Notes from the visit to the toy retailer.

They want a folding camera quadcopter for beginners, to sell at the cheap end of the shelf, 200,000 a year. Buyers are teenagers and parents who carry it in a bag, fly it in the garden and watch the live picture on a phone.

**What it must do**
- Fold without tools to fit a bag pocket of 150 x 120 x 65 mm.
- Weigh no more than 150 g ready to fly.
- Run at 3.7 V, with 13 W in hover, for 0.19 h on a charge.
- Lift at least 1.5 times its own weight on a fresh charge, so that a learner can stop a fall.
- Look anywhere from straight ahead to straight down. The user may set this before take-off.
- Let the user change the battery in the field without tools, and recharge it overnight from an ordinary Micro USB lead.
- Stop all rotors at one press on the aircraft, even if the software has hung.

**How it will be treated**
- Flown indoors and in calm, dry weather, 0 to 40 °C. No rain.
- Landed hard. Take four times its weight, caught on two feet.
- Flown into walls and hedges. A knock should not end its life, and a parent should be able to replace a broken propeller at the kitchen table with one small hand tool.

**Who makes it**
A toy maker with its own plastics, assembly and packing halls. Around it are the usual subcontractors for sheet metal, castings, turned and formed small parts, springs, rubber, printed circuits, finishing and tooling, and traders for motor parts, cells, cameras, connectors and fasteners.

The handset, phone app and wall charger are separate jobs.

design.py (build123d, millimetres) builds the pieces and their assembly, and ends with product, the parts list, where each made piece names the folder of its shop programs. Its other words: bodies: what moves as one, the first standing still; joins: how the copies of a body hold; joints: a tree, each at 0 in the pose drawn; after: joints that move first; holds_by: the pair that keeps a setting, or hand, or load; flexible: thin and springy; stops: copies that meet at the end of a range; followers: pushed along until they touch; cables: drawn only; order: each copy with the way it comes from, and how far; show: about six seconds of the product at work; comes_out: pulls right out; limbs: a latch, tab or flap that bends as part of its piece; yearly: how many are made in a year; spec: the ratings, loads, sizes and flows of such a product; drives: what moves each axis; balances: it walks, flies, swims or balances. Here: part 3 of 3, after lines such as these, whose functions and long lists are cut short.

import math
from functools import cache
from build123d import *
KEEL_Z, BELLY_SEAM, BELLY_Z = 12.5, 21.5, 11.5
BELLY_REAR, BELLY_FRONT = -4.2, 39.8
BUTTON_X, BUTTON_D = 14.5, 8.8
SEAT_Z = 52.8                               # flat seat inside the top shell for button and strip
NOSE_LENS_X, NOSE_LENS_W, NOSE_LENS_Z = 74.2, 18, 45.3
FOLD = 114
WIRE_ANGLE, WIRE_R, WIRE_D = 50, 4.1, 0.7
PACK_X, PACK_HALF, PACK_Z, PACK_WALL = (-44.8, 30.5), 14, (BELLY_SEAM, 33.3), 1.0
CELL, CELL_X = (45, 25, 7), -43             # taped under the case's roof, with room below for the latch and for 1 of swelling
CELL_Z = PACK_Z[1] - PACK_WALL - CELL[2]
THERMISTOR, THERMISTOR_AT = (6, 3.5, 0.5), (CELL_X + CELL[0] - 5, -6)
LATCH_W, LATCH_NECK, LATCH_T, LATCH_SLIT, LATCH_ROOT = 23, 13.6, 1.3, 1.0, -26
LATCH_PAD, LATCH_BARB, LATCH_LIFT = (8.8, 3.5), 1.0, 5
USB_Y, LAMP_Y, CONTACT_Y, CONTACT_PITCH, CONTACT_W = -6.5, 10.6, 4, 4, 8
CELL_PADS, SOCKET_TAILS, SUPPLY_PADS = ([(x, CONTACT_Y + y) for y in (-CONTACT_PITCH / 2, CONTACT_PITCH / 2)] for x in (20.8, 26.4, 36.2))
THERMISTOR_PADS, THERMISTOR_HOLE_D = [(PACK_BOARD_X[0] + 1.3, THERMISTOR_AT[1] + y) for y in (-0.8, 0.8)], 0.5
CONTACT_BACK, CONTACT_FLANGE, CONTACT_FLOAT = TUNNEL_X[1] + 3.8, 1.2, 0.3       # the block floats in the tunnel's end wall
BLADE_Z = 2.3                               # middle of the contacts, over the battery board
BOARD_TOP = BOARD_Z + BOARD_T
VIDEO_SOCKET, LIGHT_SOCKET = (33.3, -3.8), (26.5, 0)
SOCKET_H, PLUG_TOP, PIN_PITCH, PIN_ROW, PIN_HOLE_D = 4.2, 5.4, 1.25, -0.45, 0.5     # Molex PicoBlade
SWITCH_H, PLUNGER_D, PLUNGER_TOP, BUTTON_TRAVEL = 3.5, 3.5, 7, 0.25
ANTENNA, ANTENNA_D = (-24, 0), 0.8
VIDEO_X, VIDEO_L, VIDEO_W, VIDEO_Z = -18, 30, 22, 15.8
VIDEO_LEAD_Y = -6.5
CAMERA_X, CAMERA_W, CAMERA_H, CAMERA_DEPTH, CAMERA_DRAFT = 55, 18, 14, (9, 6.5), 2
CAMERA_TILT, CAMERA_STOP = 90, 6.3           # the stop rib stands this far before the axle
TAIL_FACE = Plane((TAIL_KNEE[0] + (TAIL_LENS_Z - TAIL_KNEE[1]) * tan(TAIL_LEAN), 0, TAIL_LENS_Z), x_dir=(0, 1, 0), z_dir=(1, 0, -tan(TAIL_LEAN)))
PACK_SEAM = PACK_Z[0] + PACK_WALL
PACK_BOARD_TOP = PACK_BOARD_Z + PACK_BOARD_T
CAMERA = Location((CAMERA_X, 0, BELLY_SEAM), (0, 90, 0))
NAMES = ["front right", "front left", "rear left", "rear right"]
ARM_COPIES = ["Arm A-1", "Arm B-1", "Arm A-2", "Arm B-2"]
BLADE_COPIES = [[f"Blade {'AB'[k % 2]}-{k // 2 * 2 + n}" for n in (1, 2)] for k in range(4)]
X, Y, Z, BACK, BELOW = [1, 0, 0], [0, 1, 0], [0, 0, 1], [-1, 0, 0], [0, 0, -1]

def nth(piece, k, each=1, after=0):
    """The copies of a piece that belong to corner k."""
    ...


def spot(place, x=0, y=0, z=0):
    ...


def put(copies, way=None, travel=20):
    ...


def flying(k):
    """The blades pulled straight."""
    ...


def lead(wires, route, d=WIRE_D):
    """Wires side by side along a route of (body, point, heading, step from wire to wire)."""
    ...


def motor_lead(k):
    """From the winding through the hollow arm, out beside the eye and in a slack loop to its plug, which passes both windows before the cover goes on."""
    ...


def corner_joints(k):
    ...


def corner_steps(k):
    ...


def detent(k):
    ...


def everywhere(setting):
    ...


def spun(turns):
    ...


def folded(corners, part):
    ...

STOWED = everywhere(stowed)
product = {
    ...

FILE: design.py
    "joints": [*[joint for k in range(4) for joint in corner_joints(k)],
               {"name": "camera tilt", "type": "hinge", "on": "body", "moves": "camera", "at": spot(CAMERA), "axis": Y, "range": [0, CAMERA_TILT], "holds_by": ["Friction ring-1", "Belly cover-1"]},
               {"name": "battery", "type": "slide", "on": "body", "moves": "battery", "at": [0, 0, PACK_Z[0]], "axis": BACK, "range": [0, 80], "comes_out": True,
                "after": {"battery latch": LATCH_LIFT}, "holds_by": ["battery latch", "Belly cover-1"]},
               {"name": "power button", "type": "slide", "on": "body", "moves": "button", "at": [BUTTON_X, 0, SEAT_Z], "axis": BELOW, "range": [0, BUTTON_TRAVEL], "holds_by": ["Switch plunger-1", "Switch-1"]}],
    "stops": [{"joint": f"{NAMES[k]} fold", "at": at, "between": [ARM_COPIES[k], "Lower shell-1"]} for k in range(4) for at in (0, FOLD)]
    + [{"joint": "camera tilt", "at": at, "between": [half, "Lower shell-1"]} for at, half in ((0, "Camera front-1"), (CAMERA_TILT, "Camera back-1"))],
    "limbs": [*[detent(k) for k in range(4)],
              {"name": "battery latch", "of": "Battery base-1", "box": [[PACK_X[0] - 1, -LATCH_W / 2 - 0.3, PACK_Z[0] - 4], [LATCH_ROOT, LATCH_W / 2 + 0.3, PACK_SEAM + 0.5]],
               "at": [LATCH_ROOT, 0, PACK_Z[0] + LATCH_T / 2], "axis": Y, "range": [0, LATCH_LIFT]}],
    "followers": [{"joint": f"{NAMES[k]} detent", "between": [f"{NAMES[k]} detent", ARM_COPIES[k]], "toward": -1} for k in range(4)],
    # 3500 rpm/V gives 2.7 mN m an ampere. Hover: 7,100 rpm, 2.9 mN m, 1.2 A. Full power on a charged cell: 9,900 rpm, 5.6 mN m, 2.2 A, and 1.9 times the weight in thrust.
    "drives": [{"joint": f"{NAMES[k]} rotor", "by": [f"Stator core-{k + 1}", f"Magnet ring-{k + 1}"], "rated": 0.0045, "peak": 0.0056, "speed": 54000} for k in range(4)],
    "balances": True,

    # BATT, 3.7 V, 3.6 A in hover and 10 A at most: cell > two leads > battery board (cut-out at about 17 A) > battery socket > contact block > two 20 AWG leads > main board.
    # VBAT: BATT through the main FET, which the button toggles by a latch of two inverters. The switch carries only the latch's signal.
    # +3V, 60 mA: regulator on BATT, enabled by the same latch, for controller, radio, gyroscope, barometer and the tail's LED.
    # Each motor: its own controller and three half bridges on VBAT > Motor socket-1 to 4 > three 26 AWG wires through its arm. No brake, no encoder.
    # Its throttle line is pulled up to VBAT, and the flight controller pulls it low through a diode: it never stands above the supply of the chip that reads it.
    # A shunt and a comparator end each pulse at 2.4 A, so that a throttle step or a blocked rotor draws no more.
    # VSW, 0.3 A: BATT switched by the controller, for the strip's LEDs, the nose light by the light socket, and the video board by Socket-1 with its serial line.
    # The video lead is red on pin 1 (VSW), yellow on pin 2 (serial line) and black on pin 3 (ground).
    # Radio: a quarter-wave wire, soldered to the main board, lies free under the top shell.
    # The pack is charged outside the aircraft by Micro USB, at 0.25 A and only while the thermistor on the cell reads 0 to 45 C.
    # Stop: a press of the button opens the main FET and so cuts the bridges, whatever the firmware does.
    "cables": [
        *[wire for k in range(4) for wire in motor_lead(k)],
        *lead(["black rubber", "yellow rubber", "red rubber"], [
            ("body", (*VIDEO_SOCKET, BOARD_TOP + PLUG_TOP), Z, (0, PIN_PITCH, 0)), ("body", (36.3, VIDEO_SOCKET[1], 46.4), X, (0, 1, 0)), ("body", (39.8, VIDEO_SOCKET[1], 40), BELOW, (0, 1, 0)),
            ("body", (35.6, VIDEO_LEAD_Y, 23), (-0.3, 0, -1), (0, 1, 0)), ("body", (29, VIDEO_LEAD_Y, VIDEO_Z + 2), BACK, (0, 1, 0)),
            ("body", (VIDEO_X + 8.6, VIDEO_LEAD_Y, VIDEO_Z + 2.6), BACK, (0, PIN_PITCH, 0))]),
        *lead(["black rubber", "red rubber"], [("body", (x, CONTACT_Y, z), way, (0, CONTACT_PITCH, 0)) for x, z, way in (
            (CONTACT_BACK, PACK_BOARD_TOP + BLADE_Z, X), (40, 32.5, (1, 0, 1.7)), (44.6, 41.5, Z), (40.4, 45.7, BACK), (SUPPLY_PADS[0][0], 41.5, BELOW), (SUPPLY_PADS[0][0], BOARD_TOP, BELOW))], 1.4),
        *lead(["red rubber", "black rubber"], [
            ("body", (*LIGHT_SOCKET, BOARD_TOP + PLUG_TOP), Z, (0, PIN_PITCH, 0)), ("body", (32, 0, 48.5), X, (0, 1, 0)), ("body", (55, 0, 47), X, (0, 1, 0)), ("body", (NOSE_LENS_X - 1.8, 0, NOSE_LENS_Z + 1.15), X, (0, PIN_PITCH, 0))]),
        # The ribbon slides through the belly's notch. A Z fold holds 24 of slack, of which the tilt draws 12.
        {"d": 0.3, "finish": "black plastic", "through": [["camera", [CAMERA_X, 0, BELLY_SEAM], BACK], ["camera", [CAMERA_X - CAMERA_DEPTH[1], 0, BELLY_SEAM], BACK],
                                                          *[["body", [x, 0, z], way] for x, z, way in ((BELLY_FRONT, BELLY_SEAM - 1, BACK), (15, 20.2, BACK), (13.5, 18.7, BELOW), (15, 17.2, X),
                                                                                                       (24, 17.2, X), (25.5, 15.7, BELOW), (24, 14.2, BACK), (8, 14.2, BACK))],
                                                          ["body", [VIDEO_X + 14.7, 0.5, VIDEO_Z + 1.6], BACK]]},
        {"d": WIRE_D, "finish": "white rubber", "through": [["body", [*ANTENNA, BOARD_TOP], Z], ["body", [ANTENNA[0] - 1, 0, BOARD_TOP + 6], Z], ["body", [ANTENNA[0] + 5, -7, BOARD_TOP + 11], X],
                                                              ["body", [ANTENNA[0] + 19, -7, BOARD_TOP + 11], X]]},
        *[{"d": 1.2, "finish": finish, "through": [["battery", [CELL_X + CELL[0], y, PACK_BOARD_TOP + 4], X], ["battery", [x - 4, y, PACK_BOARD_TOP + 4], X], ["battery", [x, y, PACK_BOARD_TOP], BELOW]]}
          for finish, (x, y) in zip(("black rubber", "red rubber"), CELL_PADS)],
        *[{"d": 0.4, "finish": "black rubber", "through": [["battery", [THERMISTOR_AT[0] + THERMISTOR[0] / 2, y, CELL_Z - THERMISTOR[2] / 2], X], ["battery", [x - 6.5, y, CELL_Z - 0.6], X],
                                                          ["battery", [x - 1.8, y, PACK_BOARD_TOP + 2], X], ["battery", [x, y, PACK_BOARD_TOP], BELOW]]} for x, y in THERMISTOR_PADS]],
    "order": [
        *[step for k in range(4) for step in corner_steps(k)],
        {"group": "board", "steps": [put("Main board-1"), put(["Switch-1", "Switch plunger-1"], Z), put(["Barometer-1", "Light socket-1", "Socket-1", *nth("Motor socket", 0, 4)], Z),
                                     put("Barometer foam-1", Z)]},
        {"group": "camera", "steps": [put("Camera front-1"), put("Camera module-1", BACK), put("Camera back-1", BACK), put("Friction ring-1", Y), put("Friction ring-2", [0, -1, 0])]},
        {"group": "belly", "steps": [put("Belly cover-1"), put("Video board-1", Z), put(nth("Short screw", 0, 2, 20), Z), put("@camera", Z)]},
        {"group": "top", "steps": [put("Top shell-1"), put("Light strip-1", BELOW, 35), put("Tail lens-1", list(TAIL_FACE.z_dir), 8)]},
        {"group": "case", "steps": [put("Battery case-1"), put("Cell-1", BELOW), put("Thermistor-1", BELOW)]},
        {"group": "pack", "steps": [put("Battery base-1"), put("Battery board-1", Z), put("Battery socket-1", Z), put("@case", Z)]},
        put("Lower shell-1"), put("Contact block-1", Z, 30), put("@board", Z, 30), put(nth("Short screw", 0, 4, 16), Z), put("Nose lens-1", Z), put("Nose light-1", Z),
        put("@belly", BELOW, 30), put(nth("Long screw", 0, 4, 6), BELOW),
        *[put(f"@arm {n}", Z, 50) for n in (3, 4, 1, 2)],
        put([*nth("Motor plug", 0, 4), "Plug-1", "Light plug-1"], Z), put("Button-1", Z), put("@top", Z, 40), put(nth("Long screw", 0, 6), BELOW, 30),
        put([blade for blades in BLADE_COPIES for blade in blades], Z), put(nth("Blade screw", 0, 8), Z), put("@pack", BACK, 85)],
    "show": [
        {"move": everywhere(flying) | spun(1), "seconds": 0.7}, {"light": True, "seconds": 0.2},
        {"move": spun(6) | {"camera tilt": CAMERA_TILT}, "seconds": 2, "steady": True}, {"move": spun(7) | {"camera tilt": 0}, "seconds": 0.6},
        {"move": STOWED | everywhere(lambda k: {f"{NAMES[k]} rotor": spun(7)[f"{NAMES[k]} rotor"] + STOWED[f"{NAMES[k]} rotor"]}), "seconds": 0.7},
        {"move": folded((2, 3), 1), "seconds": 0.8}, {"move": folded((0, 1), 1), "seconds": 0.8}, {"move": folded((0, 1), 0), "seconds": 0.6}, {"move": folded((2, 3), 0), "seconds": 0.6}],
    "spec": {"grams": 113, "volts": 3.7, "watts": 13, "run_hours": 0.19},
}
